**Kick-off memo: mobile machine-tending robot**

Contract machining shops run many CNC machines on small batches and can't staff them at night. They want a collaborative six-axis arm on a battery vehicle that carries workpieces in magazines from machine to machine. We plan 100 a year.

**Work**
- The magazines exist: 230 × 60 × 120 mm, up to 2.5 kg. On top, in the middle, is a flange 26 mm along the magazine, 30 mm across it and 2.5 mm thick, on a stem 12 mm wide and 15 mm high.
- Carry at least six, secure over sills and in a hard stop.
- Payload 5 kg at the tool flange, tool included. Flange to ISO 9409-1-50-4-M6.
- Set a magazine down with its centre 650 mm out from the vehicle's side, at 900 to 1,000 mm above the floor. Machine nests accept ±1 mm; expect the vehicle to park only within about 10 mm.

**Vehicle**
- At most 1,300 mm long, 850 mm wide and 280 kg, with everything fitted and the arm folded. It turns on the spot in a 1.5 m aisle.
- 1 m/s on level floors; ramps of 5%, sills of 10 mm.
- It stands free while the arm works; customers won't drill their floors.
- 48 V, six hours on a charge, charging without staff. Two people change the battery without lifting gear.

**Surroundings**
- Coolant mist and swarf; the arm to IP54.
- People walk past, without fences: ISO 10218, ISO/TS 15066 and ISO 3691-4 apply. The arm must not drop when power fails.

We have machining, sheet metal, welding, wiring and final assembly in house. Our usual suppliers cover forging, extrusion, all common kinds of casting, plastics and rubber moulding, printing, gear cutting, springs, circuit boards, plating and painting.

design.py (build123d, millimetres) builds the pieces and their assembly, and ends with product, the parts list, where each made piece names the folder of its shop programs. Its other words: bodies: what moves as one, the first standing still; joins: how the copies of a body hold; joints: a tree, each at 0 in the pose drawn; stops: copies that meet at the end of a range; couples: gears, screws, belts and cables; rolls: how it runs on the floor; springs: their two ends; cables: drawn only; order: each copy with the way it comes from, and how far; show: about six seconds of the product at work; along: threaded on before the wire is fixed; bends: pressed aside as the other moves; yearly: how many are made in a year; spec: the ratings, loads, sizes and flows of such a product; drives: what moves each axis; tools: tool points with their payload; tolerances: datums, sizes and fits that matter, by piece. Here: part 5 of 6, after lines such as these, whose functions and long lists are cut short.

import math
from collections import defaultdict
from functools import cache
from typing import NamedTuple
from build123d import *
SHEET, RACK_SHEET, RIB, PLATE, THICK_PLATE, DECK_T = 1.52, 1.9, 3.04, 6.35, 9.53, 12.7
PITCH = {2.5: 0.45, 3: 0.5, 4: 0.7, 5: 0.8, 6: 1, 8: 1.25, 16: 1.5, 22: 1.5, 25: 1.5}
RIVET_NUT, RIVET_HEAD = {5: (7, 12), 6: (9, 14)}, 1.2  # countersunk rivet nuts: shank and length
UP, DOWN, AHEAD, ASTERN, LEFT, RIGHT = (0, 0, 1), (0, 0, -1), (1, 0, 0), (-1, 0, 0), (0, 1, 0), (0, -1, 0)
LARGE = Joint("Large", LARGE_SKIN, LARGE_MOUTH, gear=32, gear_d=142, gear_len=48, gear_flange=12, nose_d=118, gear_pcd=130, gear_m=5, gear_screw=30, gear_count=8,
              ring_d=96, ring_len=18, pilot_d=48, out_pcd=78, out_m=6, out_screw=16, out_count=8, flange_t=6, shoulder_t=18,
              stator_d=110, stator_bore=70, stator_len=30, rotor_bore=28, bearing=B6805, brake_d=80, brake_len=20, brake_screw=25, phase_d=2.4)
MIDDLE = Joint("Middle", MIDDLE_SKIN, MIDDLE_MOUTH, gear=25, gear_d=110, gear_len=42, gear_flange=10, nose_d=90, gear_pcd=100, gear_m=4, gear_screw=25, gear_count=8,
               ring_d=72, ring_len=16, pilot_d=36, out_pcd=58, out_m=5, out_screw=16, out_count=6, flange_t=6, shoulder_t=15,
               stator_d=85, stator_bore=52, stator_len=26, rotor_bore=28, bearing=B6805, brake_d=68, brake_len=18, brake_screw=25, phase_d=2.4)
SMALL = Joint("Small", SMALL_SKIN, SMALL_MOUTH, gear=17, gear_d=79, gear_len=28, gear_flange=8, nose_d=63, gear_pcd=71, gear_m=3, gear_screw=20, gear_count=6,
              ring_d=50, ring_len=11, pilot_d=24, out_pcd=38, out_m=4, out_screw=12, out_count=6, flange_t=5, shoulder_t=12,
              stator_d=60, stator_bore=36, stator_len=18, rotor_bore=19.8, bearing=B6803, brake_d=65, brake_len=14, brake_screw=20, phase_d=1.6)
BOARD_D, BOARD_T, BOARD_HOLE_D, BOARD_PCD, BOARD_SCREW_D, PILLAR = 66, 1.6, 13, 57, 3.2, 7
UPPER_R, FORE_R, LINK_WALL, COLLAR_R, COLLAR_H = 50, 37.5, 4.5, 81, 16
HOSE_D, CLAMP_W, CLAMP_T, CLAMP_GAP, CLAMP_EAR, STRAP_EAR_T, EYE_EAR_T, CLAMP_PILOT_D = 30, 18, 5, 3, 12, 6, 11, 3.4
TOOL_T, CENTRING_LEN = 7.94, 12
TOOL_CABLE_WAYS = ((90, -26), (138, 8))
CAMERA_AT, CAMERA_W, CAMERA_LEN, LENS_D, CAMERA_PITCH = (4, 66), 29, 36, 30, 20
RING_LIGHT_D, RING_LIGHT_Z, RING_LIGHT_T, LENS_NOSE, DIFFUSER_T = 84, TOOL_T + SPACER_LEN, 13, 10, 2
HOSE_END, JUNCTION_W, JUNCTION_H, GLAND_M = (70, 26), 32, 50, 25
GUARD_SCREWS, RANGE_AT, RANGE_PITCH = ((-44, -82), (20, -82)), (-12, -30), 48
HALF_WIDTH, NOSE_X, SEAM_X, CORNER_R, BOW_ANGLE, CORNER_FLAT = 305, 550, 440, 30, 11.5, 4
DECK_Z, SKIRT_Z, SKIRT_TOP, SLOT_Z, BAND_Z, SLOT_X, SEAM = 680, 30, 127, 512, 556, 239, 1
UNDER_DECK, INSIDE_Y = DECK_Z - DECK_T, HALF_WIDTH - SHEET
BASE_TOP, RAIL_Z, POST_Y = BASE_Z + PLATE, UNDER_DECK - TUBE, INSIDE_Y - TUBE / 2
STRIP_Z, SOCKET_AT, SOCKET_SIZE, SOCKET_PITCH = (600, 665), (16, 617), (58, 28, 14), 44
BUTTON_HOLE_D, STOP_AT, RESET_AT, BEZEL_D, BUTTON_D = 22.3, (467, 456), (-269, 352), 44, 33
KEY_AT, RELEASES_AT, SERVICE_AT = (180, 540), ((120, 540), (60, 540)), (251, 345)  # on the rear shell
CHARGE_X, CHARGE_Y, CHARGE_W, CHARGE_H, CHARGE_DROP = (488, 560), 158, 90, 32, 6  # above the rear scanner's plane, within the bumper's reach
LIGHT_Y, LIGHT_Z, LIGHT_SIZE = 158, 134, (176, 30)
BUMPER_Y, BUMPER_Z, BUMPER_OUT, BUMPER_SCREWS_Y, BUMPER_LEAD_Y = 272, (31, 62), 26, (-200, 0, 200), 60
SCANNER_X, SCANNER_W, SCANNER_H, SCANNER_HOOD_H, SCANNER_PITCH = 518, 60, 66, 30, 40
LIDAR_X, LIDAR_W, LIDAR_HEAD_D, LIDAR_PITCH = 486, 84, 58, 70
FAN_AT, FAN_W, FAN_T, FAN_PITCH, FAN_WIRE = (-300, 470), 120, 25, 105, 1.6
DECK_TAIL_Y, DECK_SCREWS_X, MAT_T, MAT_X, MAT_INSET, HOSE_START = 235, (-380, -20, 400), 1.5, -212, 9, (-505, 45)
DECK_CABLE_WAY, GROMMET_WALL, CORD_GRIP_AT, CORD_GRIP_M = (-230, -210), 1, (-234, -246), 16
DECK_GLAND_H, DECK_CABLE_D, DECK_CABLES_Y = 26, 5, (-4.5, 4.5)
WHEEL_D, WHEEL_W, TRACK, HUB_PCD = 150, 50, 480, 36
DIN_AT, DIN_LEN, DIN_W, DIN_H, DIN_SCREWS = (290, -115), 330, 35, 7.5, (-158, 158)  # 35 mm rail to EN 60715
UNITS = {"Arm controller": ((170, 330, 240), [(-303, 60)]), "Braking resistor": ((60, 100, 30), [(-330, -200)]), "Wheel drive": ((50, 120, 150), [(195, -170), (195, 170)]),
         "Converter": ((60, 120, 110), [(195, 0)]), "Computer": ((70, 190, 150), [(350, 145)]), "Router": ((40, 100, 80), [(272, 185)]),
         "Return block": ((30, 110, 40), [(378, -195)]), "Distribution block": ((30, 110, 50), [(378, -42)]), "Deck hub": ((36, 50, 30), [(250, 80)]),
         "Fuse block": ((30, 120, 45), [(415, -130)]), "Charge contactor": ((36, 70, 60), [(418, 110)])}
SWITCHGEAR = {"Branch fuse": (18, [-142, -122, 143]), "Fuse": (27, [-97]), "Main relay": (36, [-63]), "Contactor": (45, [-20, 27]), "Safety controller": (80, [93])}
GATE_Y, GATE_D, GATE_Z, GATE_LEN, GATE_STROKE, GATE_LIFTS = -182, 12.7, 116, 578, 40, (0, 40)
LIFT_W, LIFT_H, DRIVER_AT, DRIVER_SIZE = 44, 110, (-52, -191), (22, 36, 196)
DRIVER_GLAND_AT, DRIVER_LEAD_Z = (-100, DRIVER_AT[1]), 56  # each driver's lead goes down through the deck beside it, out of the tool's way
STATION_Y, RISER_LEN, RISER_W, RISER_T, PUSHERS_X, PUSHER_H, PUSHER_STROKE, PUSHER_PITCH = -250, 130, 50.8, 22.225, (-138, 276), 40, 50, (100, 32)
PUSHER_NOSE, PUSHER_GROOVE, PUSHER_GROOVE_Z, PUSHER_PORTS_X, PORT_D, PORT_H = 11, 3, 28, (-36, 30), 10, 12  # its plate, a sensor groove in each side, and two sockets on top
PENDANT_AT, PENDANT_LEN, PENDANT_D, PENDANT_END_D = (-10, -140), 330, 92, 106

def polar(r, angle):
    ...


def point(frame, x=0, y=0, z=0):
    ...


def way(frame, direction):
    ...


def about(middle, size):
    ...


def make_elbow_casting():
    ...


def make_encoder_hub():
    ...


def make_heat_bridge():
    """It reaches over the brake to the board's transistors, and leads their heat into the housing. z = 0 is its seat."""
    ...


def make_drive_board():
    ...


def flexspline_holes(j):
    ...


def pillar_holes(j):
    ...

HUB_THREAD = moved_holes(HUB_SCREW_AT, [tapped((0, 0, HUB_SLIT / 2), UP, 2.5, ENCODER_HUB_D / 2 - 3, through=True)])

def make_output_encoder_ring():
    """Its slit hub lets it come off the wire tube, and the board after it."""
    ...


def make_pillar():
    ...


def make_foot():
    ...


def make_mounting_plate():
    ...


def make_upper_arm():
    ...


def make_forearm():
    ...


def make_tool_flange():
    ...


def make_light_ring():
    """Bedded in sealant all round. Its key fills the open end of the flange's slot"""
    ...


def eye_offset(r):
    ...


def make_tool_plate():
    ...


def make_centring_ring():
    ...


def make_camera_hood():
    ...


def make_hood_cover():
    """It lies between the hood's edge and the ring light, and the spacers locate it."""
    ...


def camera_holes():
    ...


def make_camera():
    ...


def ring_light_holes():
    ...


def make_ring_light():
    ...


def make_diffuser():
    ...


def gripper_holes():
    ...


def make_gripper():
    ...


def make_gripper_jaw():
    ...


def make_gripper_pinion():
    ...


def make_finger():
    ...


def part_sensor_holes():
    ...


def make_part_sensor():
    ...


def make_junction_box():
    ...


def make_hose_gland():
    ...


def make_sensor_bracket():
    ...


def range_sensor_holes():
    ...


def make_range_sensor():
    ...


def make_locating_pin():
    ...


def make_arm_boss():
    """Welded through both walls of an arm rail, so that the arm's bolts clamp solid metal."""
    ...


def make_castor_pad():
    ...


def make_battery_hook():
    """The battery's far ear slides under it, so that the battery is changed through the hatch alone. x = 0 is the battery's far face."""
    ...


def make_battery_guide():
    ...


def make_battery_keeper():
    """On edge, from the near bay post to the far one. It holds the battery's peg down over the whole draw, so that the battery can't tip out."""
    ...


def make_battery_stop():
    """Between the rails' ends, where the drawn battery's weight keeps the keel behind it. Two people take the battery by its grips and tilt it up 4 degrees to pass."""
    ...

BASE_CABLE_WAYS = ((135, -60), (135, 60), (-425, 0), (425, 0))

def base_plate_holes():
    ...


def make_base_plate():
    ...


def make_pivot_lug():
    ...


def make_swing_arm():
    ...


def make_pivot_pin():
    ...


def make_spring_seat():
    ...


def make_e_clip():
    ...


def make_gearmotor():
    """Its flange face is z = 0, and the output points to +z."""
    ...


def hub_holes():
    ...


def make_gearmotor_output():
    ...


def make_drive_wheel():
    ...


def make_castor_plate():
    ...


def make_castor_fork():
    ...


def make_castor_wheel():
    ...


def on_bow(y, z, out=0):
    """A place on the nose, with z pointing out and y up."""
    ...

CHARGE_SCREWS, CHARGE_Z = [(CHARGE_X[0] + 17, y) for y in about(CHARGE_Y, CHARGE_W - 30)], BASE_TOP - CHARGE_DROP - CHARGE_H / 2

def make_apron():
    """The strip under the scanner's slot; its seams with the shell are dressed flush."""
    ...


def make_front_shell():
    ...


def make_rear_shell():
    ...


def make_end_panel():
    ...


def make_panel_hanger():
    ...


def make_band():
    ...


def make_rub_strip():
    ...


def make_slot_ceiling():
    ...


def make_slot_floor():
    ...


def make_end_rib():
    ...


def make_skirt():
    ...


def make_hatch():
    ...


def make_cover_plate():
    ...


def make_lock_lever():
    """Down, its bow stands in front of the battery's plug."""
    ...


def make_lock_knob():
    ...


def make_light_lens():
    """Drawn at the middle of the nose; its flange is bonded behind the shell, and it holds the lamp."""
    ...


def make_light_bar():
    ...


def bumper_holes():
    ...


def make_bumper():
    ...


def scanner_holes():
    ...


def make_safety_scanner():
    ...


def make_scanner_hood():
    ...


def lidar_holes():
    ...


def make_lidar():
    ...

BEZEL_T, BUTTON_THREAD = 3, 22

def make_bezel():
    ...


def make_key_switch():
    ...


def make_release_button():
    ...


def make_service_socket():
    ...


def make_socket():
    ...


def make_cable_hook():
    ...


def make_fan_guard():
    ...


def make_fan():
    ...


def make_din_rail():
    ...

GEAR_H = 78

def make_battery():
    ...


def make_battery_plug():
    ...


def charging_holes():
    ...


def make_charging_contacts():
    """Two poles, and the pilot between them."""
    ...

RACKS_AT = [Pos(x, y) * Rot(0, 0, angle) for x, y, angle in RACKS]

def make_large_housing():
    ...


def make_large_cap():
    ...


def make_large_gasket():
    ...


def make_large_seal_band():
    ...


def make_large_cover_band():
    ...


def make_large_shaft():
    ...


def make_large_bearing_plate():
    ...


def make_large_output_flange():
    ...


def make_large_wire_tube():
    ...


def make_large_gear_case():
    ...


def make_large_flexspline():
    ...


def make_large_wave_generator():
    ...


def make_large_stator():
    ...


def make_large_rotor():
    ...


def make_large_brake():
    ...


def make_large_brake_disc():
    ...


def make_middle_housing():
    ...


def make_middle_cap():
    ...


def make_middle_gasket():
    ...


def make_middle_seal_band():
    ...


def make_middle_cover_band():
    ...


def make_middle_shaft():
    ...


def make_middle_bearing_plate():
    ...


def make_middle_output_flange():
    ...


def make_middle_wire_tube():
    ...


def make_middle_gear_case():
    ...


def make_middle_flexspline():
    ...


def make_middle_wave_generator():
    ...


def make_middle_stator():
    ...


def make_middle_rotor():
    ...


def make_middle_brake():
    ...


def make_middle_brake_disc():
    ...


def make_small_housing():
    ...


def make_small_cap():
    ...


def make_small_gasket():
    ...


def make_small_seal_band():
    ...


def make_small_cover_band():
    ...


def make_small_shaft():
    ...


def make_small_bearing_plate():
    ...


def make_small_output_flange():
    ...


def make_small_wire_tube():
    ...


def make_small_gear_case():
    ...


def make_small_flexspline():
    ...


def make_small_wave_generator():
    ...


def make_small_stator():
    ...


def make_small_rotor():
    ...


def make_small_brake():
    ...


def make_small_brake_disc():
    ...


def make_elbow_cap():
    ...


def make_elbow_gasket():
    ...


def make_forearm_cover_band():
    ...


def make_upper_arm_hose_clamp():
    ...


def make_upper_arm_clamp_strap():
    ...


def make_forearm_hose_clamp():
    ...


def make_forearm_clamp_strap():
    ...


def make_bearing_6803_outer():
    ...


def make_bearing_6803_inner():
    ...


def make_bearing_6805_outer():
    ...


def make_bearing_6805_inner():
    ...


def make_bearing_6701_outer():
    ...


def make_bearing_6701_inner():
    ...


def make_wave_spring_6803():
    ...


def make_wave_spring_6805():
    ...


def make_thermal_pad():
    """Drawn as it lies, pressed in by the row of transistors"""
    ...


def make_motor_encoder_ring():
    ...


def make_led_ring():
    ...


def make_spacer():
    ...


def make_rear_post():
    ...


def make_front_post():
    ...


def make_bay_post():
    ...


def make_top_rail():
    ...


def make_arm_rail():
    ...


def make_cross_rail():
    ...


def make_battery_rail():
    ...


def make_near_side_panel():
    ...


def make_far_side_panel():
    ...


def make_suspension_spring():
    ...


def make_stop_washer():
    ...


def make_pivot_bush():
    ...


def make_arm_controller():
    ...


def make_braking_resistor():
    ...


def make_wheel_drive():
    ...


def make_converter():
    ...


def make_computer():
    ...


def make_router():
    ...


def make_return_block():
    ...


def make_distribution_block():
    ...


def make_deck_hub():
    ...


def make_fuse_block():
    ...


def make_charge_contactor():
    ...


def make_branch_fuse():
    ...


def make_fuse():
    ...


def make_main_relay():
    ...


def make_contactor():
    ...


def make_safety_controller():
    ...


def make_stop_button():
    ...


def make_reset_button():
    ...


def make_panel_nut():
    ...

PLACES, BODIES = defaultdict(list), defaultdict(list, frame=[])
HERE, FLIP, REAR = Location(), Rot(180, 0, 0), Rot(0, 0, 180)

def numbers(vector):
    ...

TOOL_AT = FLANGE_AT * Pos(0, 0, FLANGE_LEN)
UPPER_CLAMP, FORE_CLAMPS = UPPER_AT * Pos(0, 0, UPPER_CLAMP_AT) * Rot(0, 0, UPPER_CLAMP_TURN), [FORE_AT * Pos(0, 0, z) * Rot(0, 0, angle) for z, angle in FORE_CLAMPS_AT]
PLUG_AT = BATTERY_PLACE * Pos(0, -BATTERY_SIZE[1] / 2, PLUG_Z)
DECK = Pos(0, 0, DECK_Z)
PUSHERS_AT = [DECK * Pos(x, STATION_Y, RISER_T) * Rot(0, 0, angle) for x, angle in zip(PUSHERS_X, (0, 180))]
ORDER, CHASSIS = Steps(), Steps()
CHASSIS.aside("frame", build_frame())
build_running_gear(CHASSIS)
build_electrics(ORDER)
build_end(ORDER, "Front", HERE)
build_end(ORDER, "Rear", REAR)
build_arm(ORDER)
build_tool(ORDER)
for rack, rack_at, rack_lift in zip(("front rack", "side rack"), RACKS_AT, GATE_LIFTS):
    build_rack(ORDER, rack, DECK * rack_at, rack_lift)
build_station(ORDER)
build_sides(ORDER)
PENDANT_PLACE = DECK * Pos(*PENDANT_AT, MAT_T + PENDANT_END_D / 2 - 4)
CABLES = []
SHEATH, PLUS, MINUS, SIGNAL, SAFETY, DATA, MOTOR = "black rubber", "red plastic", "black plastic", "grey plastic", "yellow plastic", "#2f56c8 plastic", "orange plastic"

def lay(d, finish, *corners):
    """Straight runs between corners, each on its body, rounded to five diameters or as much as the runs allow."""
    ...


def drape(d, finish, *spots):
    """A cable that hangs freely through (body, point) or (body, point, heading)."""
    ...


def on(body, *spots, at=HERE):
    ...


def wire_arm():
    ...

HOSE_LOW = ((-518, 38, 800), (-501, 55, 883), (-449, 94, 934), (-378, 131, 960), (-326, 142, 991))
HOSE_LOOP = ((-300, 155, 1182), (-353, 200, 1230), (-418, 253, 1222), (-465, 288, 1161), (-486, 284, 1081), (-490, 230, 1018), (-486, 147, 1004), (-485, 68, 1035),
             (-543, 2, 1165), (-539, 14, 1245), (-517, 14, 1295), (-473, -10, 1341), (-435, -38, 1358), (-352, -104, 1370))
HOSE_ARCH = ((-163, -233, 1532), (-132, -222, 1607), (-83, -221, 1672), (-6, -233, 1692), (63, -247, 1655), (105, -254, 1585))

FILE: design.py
def wire_tool():
    def eye(body, at, r):
        return [(body, point(at, eye_offset(r), 0, z), way(at, UP)) for z in about(0, CLAMP_W)]

    drape(HOSE_D, "#38363c rubber", *(("frame", (*HOSE_START, DECK_Z + z), UP) for z in (4, 20)), *on("frame", *HOSE_LOW[:3]), *on("upper arm", *HOSE_LOW[3:]), *eye("upper arm", UPPER_CLAMP, UPPER_R),
          *on("upper arm", *HOSE_LOOP[:9]), *on("forearm", *HOSE_LOOP[9:]), *(spot for at in FORE_CLAMPS for spot in eye("forearm", at, FORE_R)), *on("forearm", *HOSE_ARCH[:3]), *on("second wrist link", *HOSE_ARCH[3:]),
          *(("hand", point(TOOL_AT, *HOSE_END, z), way(TOOL_AT, UP)) for z in (-20, -4)))
    (x, y), half, (cx, cy) = HOSE_END, JUNCTION_W / 2, CAMERA_AT
    leads = [[(x, y, -4), (x, y, TOOL_T + 14)],
             [(x - half, y - 6, 26), (cx, y - 6, 26), (cx, cy - CAMERA_W / 2, 26)],
             [(x - half, y + 6, 46), (cx, y + 6, 46), (cx, y + 6, RING_LIGHT_Z)],
             [(x + 8, y - half, 32), (x + 8, -6, 32), (*TOOL_CABLE_WAYS[0], 32), (*TOOL_CABLE_WAYS[0], 0)],
             [(x + half, y - 8, 30), (*TOOL_CABLE_WAYS[1], 30), (*TOOL_CABLE_WAYS[1], 0)],
             [(x - 8, y - half, 44), (x - 8, RANGE_AT[1], 44), (RANGE_AT[0] + RANGE_PITCH / 2 + 5, RANGE_AT[1], 44)]]
    for k, lead in enumerate(leads):
        lay(4 if k else 12, SHEATH, *on("hand", *lead, at=TOOL_AT))


# ---- the vehicle
TRUNK_Y = 252  # cables from bay to bay are tied to the far posts


def top_of(piece, k=0, x=0, y=0):
    size, places = UNITS[piece]
    return places[k][0] + x, places[k][1] + y, BASE_TOP + size[2]


def terminal(piece, side, y=0, k=0):
    """A terminal of the switchgear: side -1 is its input."""
    return DIN_AT[0] + side * 32, DIN_AT[1] + SWITCHGEAR[piece][1][k] + y, BASE_TOP + GEAR_H - 22


def loom(d, finish, level, start, end, lane=0):
    """Each end is a point, or the corners that lead out of a part; from there the cable rises or falls to its level."""
    start, end = ([spots] if isinstance(spots, tuple) else spots for spots in (start, end))
    a, b = start[-1], end[-1]
    middle = [(*a[:2], level), *((spot[0], TRUNK_Y - 8 * lane, level) for spot in (a, b) if min(a[0], b[0]) < 0 < max(a[0], b[0])), (*b[:2], level)]
    spots = [*start, *middle, *end[::-1]]
    lay(d, finish, *on("frame", *(spot for spot, before in zip(spots, [None, *spots]) if spot != before)))


def through_base(end, x, y, *lead):
    """From a part under the base plate up through the hole at one end of it."""
    return [*(tuple(spot) for spot in lead), (end * (BASE_CABLE_WAYS[3][0] + x), y, tuple(lead[-1])[2])]


def fuse_way(k, side=1):
    """A terminal of the fuse block: side -1 is its input. The first three ways share a bar, and so do the last two."""
    return top_of("Fuse block", 0, side * 9, 24 * k - 48)


def charge_lead(y, lane):
    return through_base(-1, 0, lane, *((-x, -CHARGE_Y + y, CHARGE_Z) for x in (CHARGE_X[0], CHARGE_X[0] - 40)))


def wire_power():
    controller = lambda x, y: top_of("Arm controller", 0, x, y)
    plug = tuple(point(PLUG_AT, 28, -52, 20))
    loom(7, PLUS, plug[2], [plug, (200, *plug[1:])], terminal("Fuse", -1))
    loom(7, MINUS, 385, [tuple(point(PLUG_AT, 28, -36, -16)), tuple(point(PLUG_AT, 140, -36, -16))], top_of("Return block", 0, 0, -44))
    for a, b in ((terminal("Fuse", 1), terminal("Main relay", -1)), (terminal("Main relay", 1, 8), terminal("Contactor", -1, 10)), (terminal("Contactor", 1, 10), terminal("Contactor", -1, 10, 1))):
        loom(7, PLUS, 275, a, b)
    loom(5, PLUS, 290, terminal("Fuse", 1, -8), terminal("Branch fuse", -1))
    loom(6, PLUS, 322, terminal("Fuse", 1, 8), fuse_way(3.5, -1))
    loom(3, PLUS, 262, terminal("Branch fuse", 1), terminal("Main relay", -1, -6))
    loom(3, MINUS, 268, terminal("Main relay", 1, -15), top_of("Return block", 0, -8, -33))
    loom(5, PLUS, 298, terminal("Main relay", 1, -6), terminal("Branch fuse", -1, 0, 1))
    loom(3.5, PLUS, 304, terminal("Branch fuse", 1, 0, 1), top_of("Converter", 0, -12, -40))
    loom(3.5, MINUS, 310, top_of("Return block", 0, 0, 44), top_of("Converter", 0, 12, -40))
    loom(7, PLUS, 282, terminal("Contactor", 1, 10, 1), fuse_way(1, -1))
    loom(6, PLUS, 440, fuse_way(0), controller(60, 140))
    loom(5, PLUS, 286, terminal("Main relay", 1, 1), terminal("Branch fuse", -1, 0, 2))
    loom(3, PLUS, 424, terminal("Branch fuse", 1, 4, 2), controller(20, 140))  # the arm's logic, which a stop leaves on
    loom(3, PLUS, 296, terminal("Branch fuse", 1, -4, 2), terminal("Contactor", -1, -4))  # the arm's brakes, which either contactor cuts
    loom(3, PLUS, 262, terminal("Contactor", 1, -4), terminal("Contactor", -1, -4, 1))
    loom(3, PLUS, 495, terminal("Contactor", 1, -4, 1), controller(0, 140))
    loom(6, MINUS, 448, top_of("Return block", 0, 0, -22), controller(40, 140))
    loom(6, MOTOR, 440, controller(-20, -150), top_of("Braking resistor", 0, 0, -20))
    for k, side in enumerate((-1, 1)):
        drive = lambda x, y: top_of("Wheel drive", k, x, y)
        loom(5, PLUS, 352 + 6 * k, fuse_way(1 + k), drive(14, -40))
        loom(5, MINUS, 364 + 6 * k, top_of("Return block", 0, 0, 22 * k), drive(14, -20))
        loom(4, SAFETY, 346, terminal("Safety controller", -1, 34 * side), drive(14, 10))
        loom(4, DATA, 378, top_of("Computer", 0, -12, -76 + 14 * k), drive(14, 40))
        x, y = BASE_CABLE_WAYS[k]
        lay(9, MOTOR, *on(("right", "left")[k] + " swing arm", (30, y, WHEEL_D / 2), (70, y, WHEEL_D / 2)), *on("frame", (x, y, WHEEL_D / 2), (x, y, 370), (*drive(-12, 0)[:2], 370), drive(-12, 0)))
        loom(3, SIGNAL, 290, terminal("Safety controller", 1, -36 + 8 * k), terminal("Contactor", -1, -14, k))
        pole = lambda x: top_of("Charge contactor", 0, x, side * 22)
        loom(6, (MINUS, PLUS)[k], 450 + 8 * k, charge_lead(side * 26, side * 7), pole(-9))
        loom(6, (MINUS, PLUS)[k], 328 + 7 * k, pole(9), (top_of("Return block", 0, 8, -10), fuse_way(3))[k])
        loom(3.5, (MINUS, PLUS)[k], 316 + 5 * k, top_of("Converter", 0, side * 12, 40), top_of("Distribution block", 0, side * 8, 48))


def wire_controls():
    def ports(spots):
        return iter(spots).__next__

    supply = ports(top_of("Distribution block", 0, x, y) for y in range(-44, 40, 20) for x in (-8, 8))
    safety = ports(terminal("Safety controller", side, y) for side in (1, -1) for y in range(-20, 30, 7))
    computer = ports(top_of("Computer", 0, x, y) for y in range(-40, 90, 14) for x in (-12, 12))
    router = ports(top_of("Router", 0, 0, y) for y in range(-40, 50, 16))
    controller = ports(top_of("Arm controller", 0, x, 110) for x in range(-70, 30, 16))
    hub = ports(top_of("Deck hub", 0, x, y) for y in range(-18, 20, 12) for x in (-9, 9))
    front, trunk = ports(range(388, 470, 3)), ports((z, lane) for lane in range(3) for z in range(456, 500, 7))

    def across(d, finish, a, b):
        level, lane = trunk()
        loom(d, finish, level, a, b, lane)

    for load in (computer(), router(), safety()):
        loom(4, SIGNAL, front(), supply(), load)
    loom(5, DATA, front(), computer(), router())
    loom(4, DATA, front(), computer(), safety())
    for d, finish, a, b in ((4, SIGNAL, supply(), safety()), (4, SIGNAL, safety(), hub()), (4, DATA, computer(), hub())):
        loom(d, finish, front(), a, b)
    across(4, SIGNAL, controller(), supply())
    loom(5, DATA, 400, (LIDAR_X, 0, SLOT_Z - RIB - 60), computer())
    loom(4, DATA, 432, [tuple(point(PLUG_AT, x, -20, 4)) for x in (28, 170)], computer())
    across(5, DATA, controller(), router())
    across(5, SAFETY, controller(), safety())
    fan_edge = (FAN_AT[0] + FAN_W / 2, INSIDE_Y - 20, FAN_AT[1] + 30)
    loom(4, SHEATH, fan_edge[2], [fan_edge, (fan_edge[0] + 20, *fan_edge[1:])], supply(), 1)
    inner = HALF_WIDTH + BEZEL_T - 44
    across(4, SAFETY, [(RESET_AT[0], -inner, RESET_AT[1]), (RESET_AT[0], 30 - inner, RESET_AT[1])], safety())

    def behind(spot, depth=40):
        return [tuple(point(REAR * on_bow(*spot), 0, 0, -z)) for z in (depth, depth + 24)]

    across(4, SHEATH, behind(KEY_AT), terminal("Main relay", -1, -12))
    across(5, SIGNAL, behind(SERVICE_AT, 30), hub())
    loom(3, SIGNAL, 444, charge_lead(0, 0), top_of("Charge contactor"), 1)
    for button, level, loads in zip(RELEASES_AT, (430, 436), ([top_of("Wheel drive", k, -12, 40) for k in range(2)], [controller()])):
        loom(3, PLUS, level, behind(button), fuse_way(4), 1)
        for load in loads:
            across(3, PLUS, behind(button), load)
    for end, at in ((1, HERE), (-1, REAR)):
        bumper = [point(at * on_bow(BUMPER_LEAD_Y, sum(BUMPER_Z) / 2), 0, 0, z) for z in (0, -25)]
        leads = [(3.5, through_base(end, -7, 0, *bumper)), (5, through_base(end, 7, 0, (end * (SCANNER_X - SCANNER_W / 2), 0, 135)))]
        leads += [(4, [(end * STOP_AT[0], side * y, STOP_AT[1]) for y in (inner, inner - 30)] + [(end * 390, side * (inner - 70), STOP_AT[1])]) for side in (-1, 1)]
        for k, (d, lead) in enumerate(leads):
            loom(d, SAFETY, front() if k < 2 else STOP_AT[1], lead, safety()) if end > 0 else across(d, SAFETY, lead, safety()) if k < 2 else loom(d, SAFETY, STOP_AT[1], lead, safety(), k - 1)
    for side in (-1, 1):
        lamp = [point(on_bow(side * LIGHT_Y, LIGHT_Z), 0, 0, z) for z in (-15, -45)]
        loom(4, SHEATH, front(), through_base(1, 0, side * 7, *lamp), computer())
        loom(5, DATA, 490, [(SOCKET_AT[0], side * y, SOCKET_AT[1]) for y in (HALF_WIDTH + SHEET, 220)], router())
    loom(12, SHEATH, 540, (*HOSE_START, DECK_Z + 4), top_of("Arm controller", 0, -40, -15))
    return hub


# ---- on the deck
PENDANT_LOOP = ((-100, -228, 780), (-88, -292, 744), (-88, -322, 680), (-88, -324, 600), (-92, -322, 520), (-139, -322, 437), (-237, -322, 401), (-333, -322, 420),
                (-371, -322, 494), (-343, -322, 593), (-298, -320, 668), (-270, -306, 722), (-246, -272, 744))
REAR_LOOP = ((-300, -280, 708), (-430, -304, 692), (-515, -316, 648), (-550, -304, 578), (-570, -290, 470), (-592, -272, 385))
STATION_RUN = ((270, -226, 782), (180, -206, 772), (60, -203, 772), (-35, -204, 748), (-120, -205, 738), (-196, -206, 740))


def wire_deck(hub):
    (x, y), top = DECK_CABLE_WAY, DECK_Z + RISER_T + PUSHER_H + PORT_H
    end = point(PENDANT_PLACE, 40 - PENDANT_LEN / 2, *polar(PENDANT_END_D / 2, 135))
    drape(7, SHEATH, ("frame", end, (0, -1, 1)), *on("frame", *PENDANT_LOOP), *(("frame", (*CORD_GRIP_AT, z), DOWN) for z in (DECK_Z + 25, 600)),
          ("frame", (x - 20, -160, 500)), ("frame", top_of("Arm controller", 0, 50, -140), DOWN))
    socket = REAR * on_bow(*SERVICE_AT)
    drape(6, SHEATH, ("frame", point(PUSHERS_AT[0], -RISER_LEN / 2, 0, PUSHER_H / 2), ASTERN), *on("frame", *REAR_LOOP), ("frame", point(socket, 0, 0, 14), way(socket, DOWN)))
    for k, (port, level) in enumerate(((hub(), 490), (hub(), 497))):
        run = [(px, py - 2 * k, pz - 6 * k) for px, py, pz in STATION_RUN]
        hole = (x, y + DECK_CABLES_Y[1 - k])
        drape(DECK_CABLE_D, SHEATH, ("frame", (PUSHERS_X[1] - PUSHER_PORTS_X[k], STATION_Y, top), UP), *on("frame", *run[k:]), ("frame", (*hole, DECK_Z + DECK_GLAND_H), DOWN))
        below = CABLES.pop()["through"]
        lay(DECK_CABLE_D, SHEATH, *on("frame", (*hole, DECK_Z + DECK_GLAND_H), (*hole, level), (*port[:2], level), port))
        CABLES[-1]["through"][:1] = below
    for k, at in enumerate(DECK * rack for rack in RACKS_AT):
        side, face = DRIVER_AT[0] - DRIVER_SIZE[0] / 2, DRIVER_AT[0] + DRIVER_SIZE[0] / 2
        lay(4, DATA, *on("frame", (face, DRIVER_AT[1], 170), (-16, DRIVER_AT[1], 170), (-16, DRIVER_AT[1] - 6, LIFT_H), at=at))
        lead = [tuple(point(at, px, DRIVER_AT[1], DRIVER_LEAD_Z)) for px in (side - PORT_H, DRIVER_GLAND_AT[0])]
        over_slot = [(px, lead[1][1], BAND_Z + 40) for px in (lead[1][0], SLOT_X - 30)]
        loom(DECK_CABLE_D, DATA, 450 - 10 * k, [*lead, *over_slot], hub())


wire_arm()
wire_tool()
wire_power()
wire_deck(wire_controls())


# ---------------------------------------------------------------- the pieces
CAST, BAR, BENDING, STEEL = "aluminium A356", "aluminium 6061-T6", "aluminium 5052-H32", "mild steel S235"  # the castings are treated to T6 before they are machined
ARM_GREY, CAP_BLUE, BODY_BLUE, PANEL_GREY, RACK_WHITE, BLACK = "#8d8b95 paint", "#27478a paint", "#263c66 paint", "#878586 paint", "#dfdac8 paint", "black plastic"


def made(name, material, finish, **more):
    return {"folder": name.lower().replace(" ", "_").replace("-", "_"), "material": material, "finish": finish, **more}


def bought(what, finish=None, grams=None, threads=None, **more):
    return {key: value for key, value in {"bought": what, "finish": finish, "grams": grams, "threads": threads, **more}.items() if value}


def thread(male, m, z0, z1, at=(0, 0)):
    return {"male": male, "d": m, "pitch": PITCH[m], "from": [*at, z0], "to": [*at, z1]}


def threads_of(holes):
    return [{"male": False, "d": h.m, "pitch": PITCH[h.m], "from": numbers(h.at), "to": numbers(Vector(h.at) + Vector(h.along) * h.depth)} for h in holes]


PIECES = {
    "Large housing": made("Large housing", CAST, ARM_GREY),
    "Large cap": made("Large cap", "PA12", CAP_BLUE),
    "Large gasket": made("Large gasket", "foam", "black rubber"),
    "Large seal band": made("Large seal band", "rubber NBR", "#2c3050 rubber"),
    "Large cover band": made("Large cover band", "rubber NBR", "#85838d rubber"),
    "Large shaft": made("Large shaft", "steel C45", "steel"),
    "Large bearing plate": made("Large bearing plate", BAR, "aluminium"),
    "Large output flange": made("Large output flange", BAR, "aluminium"),
    "Large wire tube": made("Large wire tube", "stainless steel 304", "stainless steel"),
    "Large gear case": bought("strain wave reducer 32-100, hollow, with crossed roller bearing and lip seal", "steel", 1500),
    "Large flexspline": bought("strain wave reducer 32-100, hollow, with crossed roller bearing and lip seal", "steel", 750, threads_of(flexspline_holes(LARGE))),
    "Large wave generator": bought("strain wave reducer 32-100, hollow, with crossed roller bearing and lip seal", "steel", 250),
    "Large stator": bought("frameless servo motor 110 x 30, 48 V 650 W 2.1 N m", "copper", 950),
    "Large rotor": bought("frameless servo motor 110 x 30, 48 V 650 W 2.1 N m", "blackened steel", 260),
    "Large brake": bought("spring-applied brake 80 mm, 48 V 12 W 4.5 N m", "zinc steel", 425, threads_of(pillar_holes(LARGE))),
    "Large brake disc": bought("spring-applied brake 80 mm, 48 V 12 W 4.5 N m", "blackened steel", 35),
    "Middle housing": made("Middle housing", CAST, ARM_GREY),
    "Middle cap": made("Middle cap", "PA12", CAP_BLUE),
    "Middle gasket": made("Middle gasket", "foam", "black rubber"),
    "Middle seal band": made("Middle seal band", "rubber NBR", "#2c3050 rubber"),
    "Middle cover band": made("Middle cover band", "rubber NBR", "#85838d rubber"),
    "Middle shaft": made("Middle shaft", "steel C45", "steel"),
    "Middle bearing plate": made("Middle bearing plate", BAR, "aluminium"),
    "Middle output flange": made("Middle output flange", BAR, "aluminium"),
    "Middle wire tube": made("Middle wire tube", "stainless steel 304", "stainless steel"),
    "Middle gear case": bought("strain wave reducer 25-100, hollow, with crossed roller bearing and lip seal", "steel", 760),
    "Middle flexspline": bought("strain wave reducer 25-100, hollow, with crossed roller bearing and lip seal", "steel", 360, threads_of(flexspline_holes(MIDDLE))),
    "Middle wave generator": bought("strain wave reducer 25-100, hollow, with crossed roller bearing and lip seal", "steel", 110),
    "Middle stator": bought("frameless servo motor 85 x 26, 48 V 400 W 1.2 N m", "copper", 480),
    "Middle rotor": bought("frameless servo motor 85 x 26, 48 V 400 W 1.2 N m", "blackened steel", 150),
    "Middle brake": bought("spring-applied brake 68 mm, 48 V 8 W 2 N m", "zinc steel", 263, threads_of(pillar_holes(MIDDLE))),
    "Middle brake disc": bought("spring-applied brake 68 mm, 48 V 8 W 2 N m", "blackened steel", 32),
    "Small housing": made("Small housing", CAST, ARM_GREY),
    "Small cap": made("Small cap", "PA12", CAP_BLUE),
    "Small gasket": made("Small gasket", "foam", "black rubber"),
    "Small seal band": made("Small seal band", "rubber NBR", "#2c3050 rubber"),
    "Small cover band": made("Small cover band", "rubber NBR", "#85838d rubber"),

    "Small shaft": made("Small shaft", "steel C45", "steel"),
    "Small bearing plate": made("Small bearing plate", BAR, "aluminium"),
    "Small output flange": made("Small output flange", BAR, "aluminium"),
    "Small wire tube": made("Small wire tube", "stainless steel 304", "stainless steel"),
    "Small gear case": bought("strain wave reducer 17-100, hollow, with crossed roller bearing and lip seal", "steel", 280),
    "Small flexspline": bought("strain wave reducer 17-100, hollow, with crossed roller bearing and lip seal", "steel", 130, threads_of(flexspline_holes(SMALL))),
    "Small wave generator": bought("strain wave reducer 17-100, hollow, with crossed roller bearing and lip seal", "steel", 50),
    "Small stator": bought("frameless servo motor 60 x 18, 48 V 150 W 0.4 N m", "copper", 170),
    "Small rotor": bought("frameless servo motor 60 x 18, 48 V 150 W 0.4 N m", "blackened steel", 55),
    "Small brake": bought("spring-applied brake 65 mm, 48 V 4 W 0.5 N m", "zinc steel", 140, threads_of(pillar_holes(SMALL))),
    "Small brake disc": bought("spring-applied brake 65 mm, 48 V 4 W 0.5 N m", "blackened steel", 30),
    "Elbow casting": made("Elbow casting", CAST, ARM_GREY),
    "Elbow cap": made("Elbow cap", "PA12", CAP_BLUE),
    "Elbow gasket": made("Elbow gasket", "foam", "black rubber"),
    "Foot": made("Foot", CAST, ARM_GREY),
    "Upper arm": made("Upper arm", CAST, ARM_GREY),
    "Forearm": made("Forearm", CAST, ARM_GREY),
    "Forearm cover band": made("Forearm cover band", "rubber NBR", "#85838d rubber"),
    "Mounting plate": made("Mounting plate", BAR, ARM_GREY),
    "Tool flange": made("Tool flange", BAR, "aluminium"),
    "Light ring": made("Light ring", "resin", "#b9b4ff plastic"),
    "Drive board": made("Drive board", "FR4", "green plastic"),
    "Encoder hub": made("Encoder hub", BAR, "aluminium"),
    "Heat bridge": made("Heat bridge", BAR, "aluminium"),
    "Upper arm hose clamp": made("Upper arm hose clamp", "PA12", "#b4b2ba plastic"),
    "Upper arm clamp strap": made("Upper arm clamp strap", "PA12", "#b4b2ba plastic"),
    "Forearm hose clamp": made("Forearm hose clamp", "PA12", "#b4b2ba plastic"),
    "Forearm clamp strap": made("Forearm clamp strap", "PA12", "#b4b2ba plastic"),
    "Bearing 6803 outer": bought("BEARING 6803"),
    "Bearing 6803 inner": bought("BEARING 6803"),
    "Bearing 6805 outer": bought("BEARING 6805"),
    "Bearing 6805 inner": bought("BEARING 6805"),
    "Bearing 6701 outer": bought("ball bearing 6701 ZZ, 12 x 18 x 4", "steel", 2),
    "Bearing 6701 inner": bought("ball bearing 6701 ZZ, 12 x 18 x 4", "steel", 1),
    "Wave spring 6803": bought("nested wave spring for a 26 mm bearing, 3.5 high when free, 80 N at 2", "steel", 1),
    "Wave spring 6805": bought("nested wave spring for a 37 mm bearing, 4 high when free, 160 N at 2", "steel", 2),
    "Motor encoder ring": bought("magnetic nonius encoder disc 30 x 13 x 2, 32 pole pairs, on a steel back", "blackened steel", 6),
    "Output encoder ring": bought("magnetic nonius encoder disc 30 x 2, 32 pole pairs, on a clamp hub bored 12", "blackened steel", 12, threads_of(HUB_THREAD)),
    "Pillar": bought("hexagon standoff M3 x 7, male and female", "brass", 1, [thread(True, 3, 0, -5), thread(False, 3, PILLAR, PILLAR - 5.5)]),
    "Thermal pad": bought("thermal gap pad 22 x 8 x 3.5, soft silicone, 5 W/mK, adhesive on one side", "#9fb4c8 rubber", 2, material="silicone"),
    "LED ring": bought("LED ring 76 mm with CAN driver, 48 V 2 W, blue", "white plastic", 8),
    "Tool plate": made("Tool plate", BAR, "aluminium"),
    "Centring ring": made("Centring ring", BAR, "aluminium"),
    "Camera hood": made("Camera hood", "PA12", "#ece6e0 plastic", inside="black paint"),
    "Hood cover": made("Hood cover", BENDING, "black paint"),
    "Diffuser": made("Diffuser", "acrylic", "#a9abb2 plastic"),
    "Finger": made("Finger", BAR, "aluminium"),
    "Sensor bracket": made("Sensor bracket", BENDING, "aluminium"),
    "Locating pin": made("Locating pin", "brass C360", "brass"),
    "Camera": bought("GigE camera 29 mm with lens, 24 V 3 W", BLACK, 130, threads_of(camera_holes())),
    "Spacer": bought("round spacer 8 x 4.3 x 60, aluminium", "black paint", 6),
    "Ring light": bought("LED ring light 84 mm, 24 V 4 W", BLACK, 110, threads_of(ring_light_holes())),
    "Gripper": bought("parallel gripper with servo motor, holding brake and rack and pinion, 24 V 10 W, 140 N", "#9a9aa6 paint", 300, threads_of(gripper_holes())),
    "Gripper jaw": bought("parallel gripper with servo motor, holding brake and rack and pinion, 24 V 10 W, 140 N", "steel", 30),
    "Gripper pinion": bought("parallel gripper with servo motor, holding brake and rack and pinion, 24 V 10 W, 140 N", "steel", 1),
    "Part sensor": bought("photoelectric sensor 24 V", "#e0cc3c plastic", 25, threads_of(part_sensor_holes())),
    "Range sensor": bought("laser distance sensor 24 V", "#b8b8b4 paint", 50, threads_of(range_sensor_holes())),
    "Junction box": bought("sensor junction box, 24 V, M25 entry", "#22414a plastic", 70, [thread(False, GLAND_M, 0, 14)]),
    "Hose gland": bought("conduit gland M25 for 30 mm hose", "#c9c7cf plastic", 25, [thread(True, GLAND_M, 0, -14)]),
    "Rear post": made("Rear post", STEEL, "black paint"),
    "Front post": made("Front post", STEEL, "black paint"),
    "Bay post": made("Bay post", STEEL, "black paint"),
    "Top rail": made("Top rail", STEEL, "black paint"),
    "Arm rail": made("Arm rail", STEEL, "black paint"),
    "Cross rail": made("Cross rail", STEEL, "black paint"),
    "Battery rail": made("Battery rail", STEEL, "black paint"),
    "Base plate": made("Base plate", STEEL, "black paint", threads=threads_of(base_plate_holes())),
    "Pivot lug": made("Pivot lug", STEEL, "black paint"),
    "Arm boss": made("Arm boss", STEEL, "black paint"),
    "Castor pad": made("Castor pad", STEEL, "black paint"),
    "Battery hook": made("Battery hook", STEEL, "black paint"),
    "Battery guide": made("Battery guide", STEEL, "black paint"),
    "Battery keeper": made("Battery keeper", STEEL, "black paint"),
    "Battery stop": made("Battery stop", STEEL, "black paint"),
    "Spring seat": made("Spring seat", "acetal (POM)", BLACK),
    "Front shell": made("Front shell", STEEL, BODY_BLUE),
    "Rear shell": made("Rear shell", STEEL, BODY_BLUE),
    "Apron": made("Apron", STEEL, BODY_BLUE),
    "Band": made("Band", STEEL, BODY_BLUE),
    "Rub strip": made("Rub strip", STEEL, BODY_BLUE),
    "Slot ceiling": made("Slot ceiling", STEEL, BODY_BLUE),
    "Slot floor": made("Slot floor", STEEL, BODY_BLUE),
    "End rib": made("End rib", STEEL, BODY_BLUE),
    "Skirt": made("Skirt", STEEL, BODY_BLUE),
    "Near side panel": made("Near side panel", STEEL, PANEL_GREY),
    "Far side panel": made("Far side panel", STEEL, PANEL_GREY),
    "End panel": made("End panel", STEEL, PANEL_GREY),
    "Panel hanger": made("Panel hanger", BAR, "aluminium"),
    "Hatch": made("Hatch", STEEL, PANEL_GREY),
    "Cover plate": made("Cover plate", STEEL, PANEL_GREY),
    "Lock lever": made("Lock lever", BENDING, "aluminium"),
    "Lock knob": made("Lock knob", BAR, "aluminium"),
    "Light lens": made("Light lens", "resin", "#35f0d0 plastic"),
    "Swing arm": made("Swing arm", BAR, "aluminium"),
    "Pivot pin": made("Pivot pin", "steel C45", "steel"),
    "Suspension spring": made("Suspension spring", "spring steel", "blackened steel"),
    "Gearmotor": bought("servo gearmotor 48 V 400 W with brake, encoder and planetary gearbox 20:1", "black paint", 3300),
    "Gearmotor output": bought("servo gearmotor 48 V 400 W with brake, encoder and planetary gearbox 20:1", "steel", 500, threads_of(hub_holes())),
    "Drive wheel": bought("urethane drive wheel 150 x 50", "#8a3324 plastic", 2300),
    "Castor plate": bought("swivel castor 125 x 32, urethane, 200 kg", "zinc steel", 300),
    "Castor fork": bought("swivel castor 125 x 32, urethane, 200 kg", "zinc steel", 600),
    "Castor wheel": bought("swivel castor 125 x 32, urethane, 200 kg", "#8a3324 plastic", 600),
    "Pivot bush": bought("plain bearing 12 x 14 x 12, bronze and PTFE", "bronze", 4),
    "E-clip": bought("DIN6799 10"),
    "Stop washer": bought("large washer M8, 24 x 8.4 x 2, steel", "zinc steel", 6),
    "Battery": bought("lithium iron phosphate battery 48 V 50 Ah, slide-in case with handle, grips and guide pegs, with protection board and thermistor", "#30343a paint", 26000),
    "Battery plug": bought("battery plug 2-pole 120 A with pilot contacts and handle", "#5a5d60 plastic", 250),
    "Arm controller": bought("robot arm controller, 48 V DC 1500 W, with safety board", "#3a3d42 paint", 8500),
    "Braking resistor": bought("braking resistor 5 ohm 200 W, aluminium clad", "aluminium", 350),
    "Wheel drive": bought("servo drive 48 V 30 A peak with safe torque off and brake output", "#2a2c30 paint", 800),
    "Converter": bought("DC-DC converter 48 V to 24 V 300 W", "aluminium", 700),
    "Computer": bought("fanless computer 24 V 45 W with CAN and I/O", "#3a3d42 paint", 2200),
    "Router": bought("wireless router and switch 24 V 8 W", "#2a2c30 paint", 400),
    "Return block": bought("terminal block, one pole, 125 A", "#3a62b0 plastic", 150),
    "Distribution block": bought("distribution block 24 V with eight fuses 4 A", "#8c9096 plastic", 160),
    "Deck hub": bought("distribution box for 24 V 8 A and CAN, eight ports", BLACK, 120),
    "Fuse block": bought("fuse block, five ways, 80 V DC, with fuses 32 A, 20 A, 20 A, 32 A and 3 A", "#8c9096 plastic", 220),
    "Charge contactor": bought("DC contactor, two poles, 48 V 60 A, 24 V coil", "#3c3c42 plastic", 350),
    "Branch fuse": bought("fuse holder with fuse 10 A 80 V DC", "#d8d8d4 plastic", 60),
    "Fuse": bought("fuse holder with fuse 63 A 80 V DC", "#d8d8d4 plastic", 150),
    "Main relay": bought("battery relay 80 A 80 V DC, 48 V coil", "#3c3c42 plastic", 200),
    "Contactor": bought("DC contactor 48 V 80 A, 24 V coil, with mirror contact and auxiliary contact 3 A", "#8c9096 plastic", 400),
    "Safety controller": bought("safety controller, two channels, 24 V 6 W, with relay outputs 6 A", "#e0c020 plastic", 350),
    "DIN rail": bought("DIN rail 35 x 7.5", "zinc steel", 95),
    "Charging contacts": bought("charging contact block, 2 poles and pilot, 60 V 60 A", BLACK, 260, threads_of(charging_holes())),
    "Fan": bought("fan 120 mm 24 V 3 W", BLACK, 160),
    "Fan guard": bought("wire finger guard, 120 mm", "zinc steel", 30),
    "Safety scanner": bought("safety laser scanner 270 degrees, 24 V 4 W", "#e2cf4a paint", 220, threads_of(scanner_holes())),
    "Scanner hood": bought("safety laser scanner 270 degrees, 24 V 4 W", BLACK, 30),
    "Lidar": bought("navigation lidar 24 V 8 W", BLACK, 450, threads_of(lidar_holes())),
    "Bumper": bought("safety edge 26 x 31 with switching strip, 24 V", "#2b2c2e rubber", 550, threads_of(bumper_holes())),
    "Light bar": bought("LED bar 24 V 2 W, green", "white plastic", 15),
    "Stop button": bought("emergency stop button 22 mm, two normally closed contacts, 24 V", "#a8433c plastic", 45, [thread(True, BUTTON_THREAD, 0, -18)]),
    "Reset button": bought("lit push button 22 mm, 24 V", "#e6dc5a plastic", 35, [thread(True, BUTTON_THREAD, 0, -18)]),
    "Key switch": bought("key switch 22 mm, 48 V 2 A", "#3c3c42 plastic", 40, [thread(True, BUTTON_THREAD, 0, -14)]),
    "Release button": bought("flush push button 22 mm, momentary, 48 V 4 A", "#3a62b0 plastic", 35, [thread(True, BUTTON_THREAD, 0, -14)]),
    "Service socket": bought("panel socket 22 mm with plug, 24 V and CAN", BLACK, 30, [thread(True, BUTTON_THREAD, 0, -14)]),
    "Bezel": bought("guard collar for a 22 mm button", BLACK, 5),
    "Panel nut": bought("panel nut M22 x 1.5", BLACK, 3, [thread(False, BUTTON_THREAD, 0, 5)]),
    "Cable hook": bought("double hook for the pendant and its cable", BLACK, 12),
    "Socket": bought("flanged service socket with lid, Ethernet", BLACK, 30),
    "Deck": made("Deck", BAR, "#e4e2dc paint"),
    "Deck mat": made("Deck mat", "rubber NBR", "#559c83 rubber"),
    "Nest pad": made("Nest pad", "rubber NBR", "#559c83 rubber"),
    "Rack wall": made("Rack wall", BENDING, RACK_WHITE),
    "Shelf": made("Shelf", BAR, "aluminium"),
    "Gate rod": made("Gate rod", "stainless steel 304", "stainless steel"),
    "Upright": made("Upright", BAR, "aluminium"),
    "Hold-down": made("Hold-down", BAR, "aluminium"),
    "Riser": made("Riser", BAR, "aluminium"),
    "Nest": made("Nest", BAR, "aluminium"),
    "Rod guide": made("Rod guide", "acetal (POM)", "#e4e2dc plastic"),
    "Nest block": made("Nest block", "acetal (POM)", BLACK),
    "Lift cylinder": bought("electric cylinder, 40 stroke, 24 V 20 W, 200 N, self-locking, rod held against turning", "aluminium", 520),
    "Hold-down pad": bought("self-adhesive pad 20 x 20 x 8, EPDM foam", "black rubber", 0.5, material="foam"),
    "Lift rod": bought("electric cylinder, 40 stroke, 24 V 20 W, 200 N, self-locking, rod held against turning", "chrome", 110, [thread(True, 6, GATE_Z, GATE_Z + 11)]),
    "Pusher cylinder": bought("electric guided cylinder, 50 stroke, 24 V 20 W, 200 N, with driver", "aluminium", 600),
    "Pusher rod": bought("electric guided cylinder, 50 stroke, 24 V 20 W, 200 N, with driver", "blackened steel", 140),
    "Cylinder driver": bought("cylinder driver 24 V 2 A with CAN", "#dcdce0 plastic", 180),
    "Hand pendant": bought("hand pendant with enabling switch and hanger pocket, 24 V", "#17181a plastic", 1400),
    "Hatch screw": bought("ISO7380 M6x16", "blackened steel"),
    "Cover screw": bought("ISO7380 M3x6", "blackened steel"),
    "Thumb screw": bought("knurled thumb screw M6 x 10, flat head 24, DIN 653", "blackened steel", 20, [thread(True, 6, 0, -10)]),
    "Clamp screw": bought("TAPPING 4.2x19"),
    "Base grommet": bought("snap bushing 24 mm, nylon", BLACK, 1),
    "Deck grommet": bought("cable gland M25, IP68, with a sealing insert for two 5 mm cables", BLACK, 18, [thread(True, GLAND_M, 0, -8)]),
    "Nut M8": bought("ISO4032 M8"),
    "Lock nut M4": bought("ISO10511 M4"),
    "Lock nut M5": bought("ISO7040 M5"),
    "Clinch nut M3": bought("CLINCH M3"),
    "Clinch nut M5": bought("CLINCH M5"),
    "Clinch nut M6": bought("CLINCH M6"),
    "Rivet nut M5": bought("knurled rivet nut M5, countersunk, steel", "zinc steel", 2, [thread(False, 5, -RIVET_NUT[5][1] / 2, -RIVET_NUT[5][1])]),
    "Rivet nut M6": bought("knurled rivet nut M6, countersunk, steel", "zinc steel", 4, [thread(False, 6, -RIVET_NUT[6][1] / 2, -RIVET_NUT[6][1])]),
    "Cord grip": bought("GLAND M16"),
    "Dowel 3x12": bought("ISO2338 3x12"),
    "Dowel 6x16": bought("ISO2338 6x16"),
    "Dowel 6x12": bought("ISO2338 6x12"),
    "Stud M4x10": bought("STUD M4x10"),
    "Stud M4x12": bought("STUD M4x12"),
    "Stud M5x15": bought("STUD M5x15"),
    "Wave washer": bought("DIN137 M5"),
    "Detent buffer": bought("rubber buffer 10 x 4 with a 4 mm hole, NBR 70 Shore A", "black rubber", 0.4, material="rubber NBR"),
    "Button screw M3x20": bought("ISO7380 M3x20"),
    "Button screw M4x8": bought("ISO7380 M4x8"),
    "Button screw M4x10": bought("ISO7380 M4x10"),
    "Button screw M4x16": bought("ISO7380 M4x16"),
    "Button screw M4x35": bought("ISO7380 M4x35"),
    "Button screw M5x16": bought("ISO7380 M5x16", "zinc steel"),
    "Cap screw M2.5x8": bought("ISO4762 M2.5x8"),
    "Cap screw M3x6": bought("ISO4762 M3x6"),
    "Cap screw M3x8": bought("ISO4762 M3x8"),
    "Cap screw M3x16": bought("ISO4762 M3x16"),
    "Cap screw M3x20": bought("ISO4762 M3x20"),
    "Cap screw M3x25": bought("ISO4762 M3x25"),
    "Cap screw M4x6": bought("ISO4762 M4x6"),
    "Cap screw M4x8": bought("ISO4762 M4x8"),
    "Cap screw M4x10": bought("ISO4762 M4x10"),
    "Cap screw M4x12": bought("ISO4762 M4x12"),
    "Cap screw M4x16": bought("ISO4762 M4x16"),
    "Cap screw M4x25": bought("ISO4762 M4x25"),
    "Cap screw M4x30": bought("ISO4762 M4x30"),
    "Cap screw M4x70": bought("ISO4762 M4x70"),
    "Cap screw M4x80": bought("ISO4762 M4x80"),
    "Cap screw M5x8": bought("ISO4762 M5x8"),
    "Cap screw M5x16": bought("ISO4762 M5x16"),
    "Cap screw M5x30": bought("ISO4762 M5x30"),
    "Cap screw M6x10": bought("ISO4762 M6x10"),
    "Cap screw M6x16": bought("ISO4762 M6x16"),
    "Cap screw M6x20": bought("ISO4762 M6x20"),
    "Cap screw M6x25": bought("ISO4762 M6x25"),
    "Cap screw M8x12": bought("ISO4762 M8x12"),
    "Cap screw M8x30": bought("ISO4762 M8x30"),
    "Cap screw M8x50": bought("ISO4762 M8x50"),
    "Cap screw M8x140": bought("ISO4762 M8x140"),
    "Set screw M4x8": bought("ISO4026 M4x8"),
    "Sunk screw M3x10": bought("ISO10642 M3x10"),
    "Sunk screw M3x12": bought("ISO10642 M3x12"),
    "Sunk screw M4x12": bought("ISO10642 M4x12"),
    "Sunk screw M5x40": bought("ISO10642 M5x40"),
    "Sunk screw M6x25": bought("ISO10642 M6x25"),
}


def copies(name, piece):
    return [at * piece for at in PLACES[name]]


if __name__ == "__main__":
    assembly = Compound(children=[
        *copies("Large housing", make_large_housing()),  # Large housing
        *copies("Large cap", make_large_cap()),  # Large cap
        *copies("Large gasket", make_large_gasket()),  # Large gasket
        *copies("Large seal band", make_large_seal_band()),  # Large seal band
        *copies("Large cover band", make_large_cover_band()),  # Large cover band
        *copies("Large shaft", make_large_shaft()),  # Large shaft
        *copies("Large bearing plate", make_large_bearing_plate()),  # Large bearing plate
        *copies("Large output flange", make_large_output_flange()),  # Large output flange
        *copies("Large wire tube", make_large_wire_tube()),  # Large wire tube
        *copies("Large gear case", make_large_gear_case()),  # Large gear case
        *copies("Large flexspline", make_large_flexspline()),  # Large flexspline
        *copies("Large wave generator", make_large_wave_generator()),  # Large wave generator
        *copies("Large stator", make_large_stator()),  # Large stator
        *copies("Large rotor", make_large_rotor()),  # Large rotor
        *copies("Large brake", make_large_brake()),  # Large brake
        *copies("Large brake disc", make_large_brake_disc()),  # Large brake disc
        *copies("Middle housing", make_middle_housing()),  # Middle housing
        *copies("Middle cap", make_middle_cap()),  # Middle cap
        *copies("Middle gasket", make_middle_gasket()),  # Middle gasket
        *copies("Middle seal band", make_middle_seal_band()),  # Middle seal band
        *copies("Middle cover band", make_middle_cover_band()),  # Middle cover band
        *copies("Middle shaft", make_middle_shaft()),  # Middle shaft
        *copies("Middle bearing plate", make_middle_bearing_plate()),  # Middle bearing plate
        *copies("Middle output flange", make_middle_output_flange()),  # Middle output flange
        *copies("Middle wire tube", make_middle_wire_tube()),  # Middle wire tube
        *copies("Middle gear case", make_middle_gear_case()),  # Middle gear case
        *copies("Middle flexspline", make_middle_flexspline()),  # Middle flexspline
        *copies("Middle wave generator", make_middle_wave_generator()),  # Middle wave generator
        *copies("Middle stator", make_middle_stator()),  # Middle stator
        *copies("Middle rotor", make_middle_rotor()),  # Middle rotor
        *copies("Middle brake", make_middle_brake()),  # Middle brake
        *copies("Middle brake disc", make_middle_brake_disc()),  # Middle brake disc
        *copies("Small housing", make_small_housing()),  # Small housing
        *copies("Small cap", make_small_cap()),  # Small cap
        *copies("Small gasket", make_small_gasket()),  # Small gasket
        *copies("Small seal band", make_small_seal_band()),  # Small seal band
        *copies("Small cover band", make_small_cover_band()),  # Small cover band
        *copies("Small shaft", make_small_shaft()),  # Small shaft
        *copies("Small bearing plate", make_small_bearing_plate()),  # Small bearing plate
        *copies("Small output flange", make_small_output_flange()),  # Small output flange
        *copies("Small wire tube", make_small_wire_tube()),  # Small wire tube
        *copies("Small gear case", make_small_gear_case()),  # Small gear case
        *copies("Small flexspline", make_small_flexspline()),  # Small flexspline
        *copies("Small wave generator", make_small_wave_generator()),  # Small wave generator
        *copies("Small stator", make_small_stator()),  # Small stator
        *copies("Small rotor", make_small_rotor()),  # Small rotor
        *copies("Small brake", make_small_brake()),  # Small brake
        *copies("Small brake disc", make_small_brake_disc()),  # Small brake disc
        *copies("Elbow casting", make_elbow_casting()),  # Elbow casting
        *copies("Elbow cap", make_elbow_cap()),  # Elbow cap
        *copies("Elbow gasket", make_elbow_gasket()),  # Elbow gasket
        *copies("Foot", make_foot()),  # Foot
        *copies("Upper arm", make_upper_arm()),  # Upper arm
        *copies("Forearm", make_forearm()),  # Forearm
        *copies("Forearm cover band", make_forearm_cover_band()),  # Forearm cover band
        *copies("Mounting plate", make_mounting_plate()),  # Mounting plate
        *copies("Tool flange", make_tool_flange()),  # Tool flange
        *copies("Light ring", make_light_ring()),  # Light ring
        *copies("Drive board", make_drive_board()),  # Drive board
        *copies("Encoder hub", make_encoder_hub()),  # Encoder hub
        *copies("Heat bridge", make_heat_bridge()),  # Heat bridge
        *copies("Upper arm hose clamp", make_upper_arm_hose_clamp()),  # Upper arm hose clamp
        *copies("Upper arm clamp strap", make_upper_arm_clamp_strap()),  # Upper arm clamp strap
        *copies("Forearm hose clamp", make_forearm_hose_clamp()),  # Forearm hose clamp
        *copies("Forearm clamp strap", make_forearm_clamp_strap()),  # Forearm clamp strap
        *copies("Bearing 6803 outer", make_bearing_6803_outer()),  # Bearing 6803 outer
        *copies("Bearing 6803 inner", make_bearing_6803_inner()),  # Bearing 6803 inner
        *copies("Bearing 6805 outer", make_bearing_6805_outer()),  # Bearing 6805 outer
        *copies("Bearing 6805 inner", make_bearing_6805_inner()),  # Bearing 6805 inner
        *copies("Bearing 6701 outer", make_bearing_6701_outer()),  # Bearing 6701 outer
        *copies("Bearing 6701 inner", make_bearing_6701_inner()),  # Bearing 6701 inner
        *copies("Wave spring 6803", make_wave_spring_6803()),  # Wave spring 6803
        *copies("Wave spring 6805", make_wave_spring_6805()),  # Wave spring 6805
        *copies("Motor encoder ring", make_motor_encoder_ring()),  # Motor encoder ring
        *copies("Output encoder ring", make_output_encoder_ring()),  # Output encoder ring
        *copies("Pillar", make_pillar()),  # Pillar
        *copies("Thermal pad", make_thermal_pad()),  # Thermal pad
        *copies("LED ring", make_led_ring()),  # LED ring
        *copies("Tool plate", make_tool_plate()),  # Tool plate
        *copies("Centring ring", make_centring_ring()),  # Centring ring
        *copies("Camera hood", make_camera_hood()),  # Camera hood
        *copies("Hood cover", make_hood_cover()),  # Hood cover
        *copies("Diffuser", make_diffuser()),  # Diffuser
        *copies("Finger", make_finger()),  # Finger
        *copies("Sensor bracket", make_sensor_bracket()),  # Sensor bracket
        *copies("Locating pin", make_locating_pin()),  # Locating pin
        *copies("Camera", make_camera()),  # Camera
        *copies("Spacer", make_spacer()),  # Spacer
        *copies("Ring light", make_ring_light()),  # Ring light
        *copies("Gripper", make_gripper()),  # Gripper
        *copies("Gripper jaw", make_gripper_jaw()),  # Gripper jaw
        *copies("Gripper pinion", make_gripper_pinion()),  # Gripper pinion
        *copies("Part sensor", make_part_sensor()),  # Part sensor
        *copies("Range sensor", make_range_sensor()),  # Range sensor
        *copies("Junction box", make_junction_box()),  # Junction box
        *copies("Hose gland", make_hose_gland()),  # Hose gland
        *copies("Rear post", make_rear_post()),  # Rear post
        *copies("Front post", make_front_post()),  # Front post
        *copies("Bay post", make_bay_post()),  # Bay post
        *copies("Top rail", make_top_rail()),  # Top rail
        *copies("Arm rail", make_arm_rail()),  # Arm rail
        *copies("Cross rail", make_cross_rail()),  # Cross rail
        *copies("Battery rail", make_battery_rail()),  # Battery rail
        *copies("Base plate", make_base_plate()),  # Base plate
        *copies("Pivot lug", make_pivot_lug()),  # Pivot lug
        *copies("Arm boss", make_arm_boss()),  # Arm boss
        *copies("Castor pad", make_castor_pad()),  # Castor pad
        *copies("Battery hook", make_battery_hook()),  # Battery hook
        *copies("Battery guide", make_battery_guide()),  # Battery guide
        *copies("Battery keeper", make_battery_keeper()),  # Battery keeper
        *copies("Battery stop", make_battery_stop()),  # Battery stop
        *copies("Spring seat", make_spring_seat()),  # Spring seat
        *copies("Front shell", make_front_shell()),  # Front shell
        *copies("Rear shell", make_rear_shell()),  # Rear shell
        *copies("Apron", make_apron()),  # Apron
        *copies("Band", make_band()),  # Band
        *copies("Rub strip", make_rub_strip()),  # Rub strip
        *copies("Slot ceiling", make_slot_ceiling()),  # Slot ceiling
        *copies("Slot floor", make_slot_floor()),  # Slot floor
        *copies("End rib", make_end_rib()),  # End rib
        *copies("Skirt", make_skirt()),  # Skirt
        *copies("Near side panel", make_near_side_panel()),  # Near side panel
        *copies("Far side panel", make_far_side_panel()),  # Far side panel
        *copies("End panel", make_end_panel()),  # End panel
        *copies("Panel hanger", make_panel_hanger()),  # Panel hanger
        *copies("Hatch", make_hatch()),  # Hatch
        *copies("Cover plate", make_cover_plate()),  # Cover plate
        *copies("Lock lever", make_lock_lever()),  # Lock lever
        *copies("Lock knob", make_lock_knob()),  # Lock knob
        *copies("Light lens", make_light_lens()),  # Light lens
        *copies("Swing arm", make_swing_arm()),  # Swing arm
        *copies("Pivot pin", make_pivot_pin()),  # Pivot pin
        *copies("Suspension spring", make_suspension_spring()),  # Suspension spring
        *copies("Gearmotor", make_gearmotor()),  # Gearmotor
        *copies("Gearmotor output", make_gearmotor_output()),  # Gearmotor output
        *copies("Drive wheel", make_drive_wheel()),  # Drive wheel
        *copies("Castor plate", make_castor_plate()),  # Castor plate
        *copies("Castor fork", make_castor_fork()),  # Castor fork
        *copies("Castor wheel", make_castor_wheel()),  # Castor wheel
        *copies("Pivot bush", make_pivot_bush()),  # Pivot bush
        *copies("E-clip", make_e_clip()),  # E-clip
        *copies("Stop washer", make_stop_washer()),  # Stop washer
        *copies("Battery", make_battery()),  # Battery
        *copies("Battery plug", make_battery_plug()),  # Battery plug
        *copies("Arm controller", make_arm_controller()),  # Arm controller
        *copies("Braking resistor", make_braking_resistor()),  # Braking resistor
        *copies("Wheel drive", make_wheel_drive()),  # Wheel drive
        *copies("Converter", make_converter()),  # Converter
        *copies("Computer", make_computer()),  # Computer
        *copies("Router", make_router()),  # Router
        *copies("Return block", make_return_block()),  # Return block
        *copies("Distribution block", make_distribution_block()),  # Distribution block
        *copies("Deck hub", make_deck_hub()),  # Deck hub
        *copies("Fuse block", make_fuse_block()),  # Fuse block
        *copies("Charge contactor", make_charge_contactor()),  # Charge contactor
        *copies("Branch fuse", make_branch_fuse()),  # Branch fuse
        *copies("Fuse", make_fuse()),  # Fuse
        *copies("Main relay", make_main_relay()),  # Main relay
        *copies("Contactor", make_contactor()),  # Contactor
        *copies("Safety controller", make_safety_controller()),  # Safety controller
        *copies("DIN rail", make_din_rail()),  # DIN rail
        *copies("Charging contacts", make_charging_contacts()),  # Charging contacts
        *copies("Fan", make_fan()),  # Fan
        *copies("Fan guard", make_fan_guard()),  # Fan guard
        *copies("Safety scanner", make_safety_scanner()),  # Safety scanner
        *copies("Scanner hood", make_scanner_hood()),  # Scanner hood
        *copies("Lidar", make_lidar()),  # Lidar
        *copies("Bumper", make_bumper()),  # Bumper
        *copies("Light bar", make_light_bar()),  # Light bar
        *copies("Stop button", make_stop_button()),  # Stop button
        *copies("Reset button", make_reset_button()),  # Reset button
        *copies("Key switch", make_key_switch()),  # Key switch
        *copies("Release button", make_release_button()),  # Release button
        *copies("Service socket", make_service_socket()),  # Service socket
        *copies("Bezel", make_bezel()),  # Bezel
        *copies("Panel nut", make_panel_nut()),  # Panel nut
        *copies("Cable hook", make_cable_hook()),  # Cable hook
        *copies("Socket", make_socket()),  # Socket
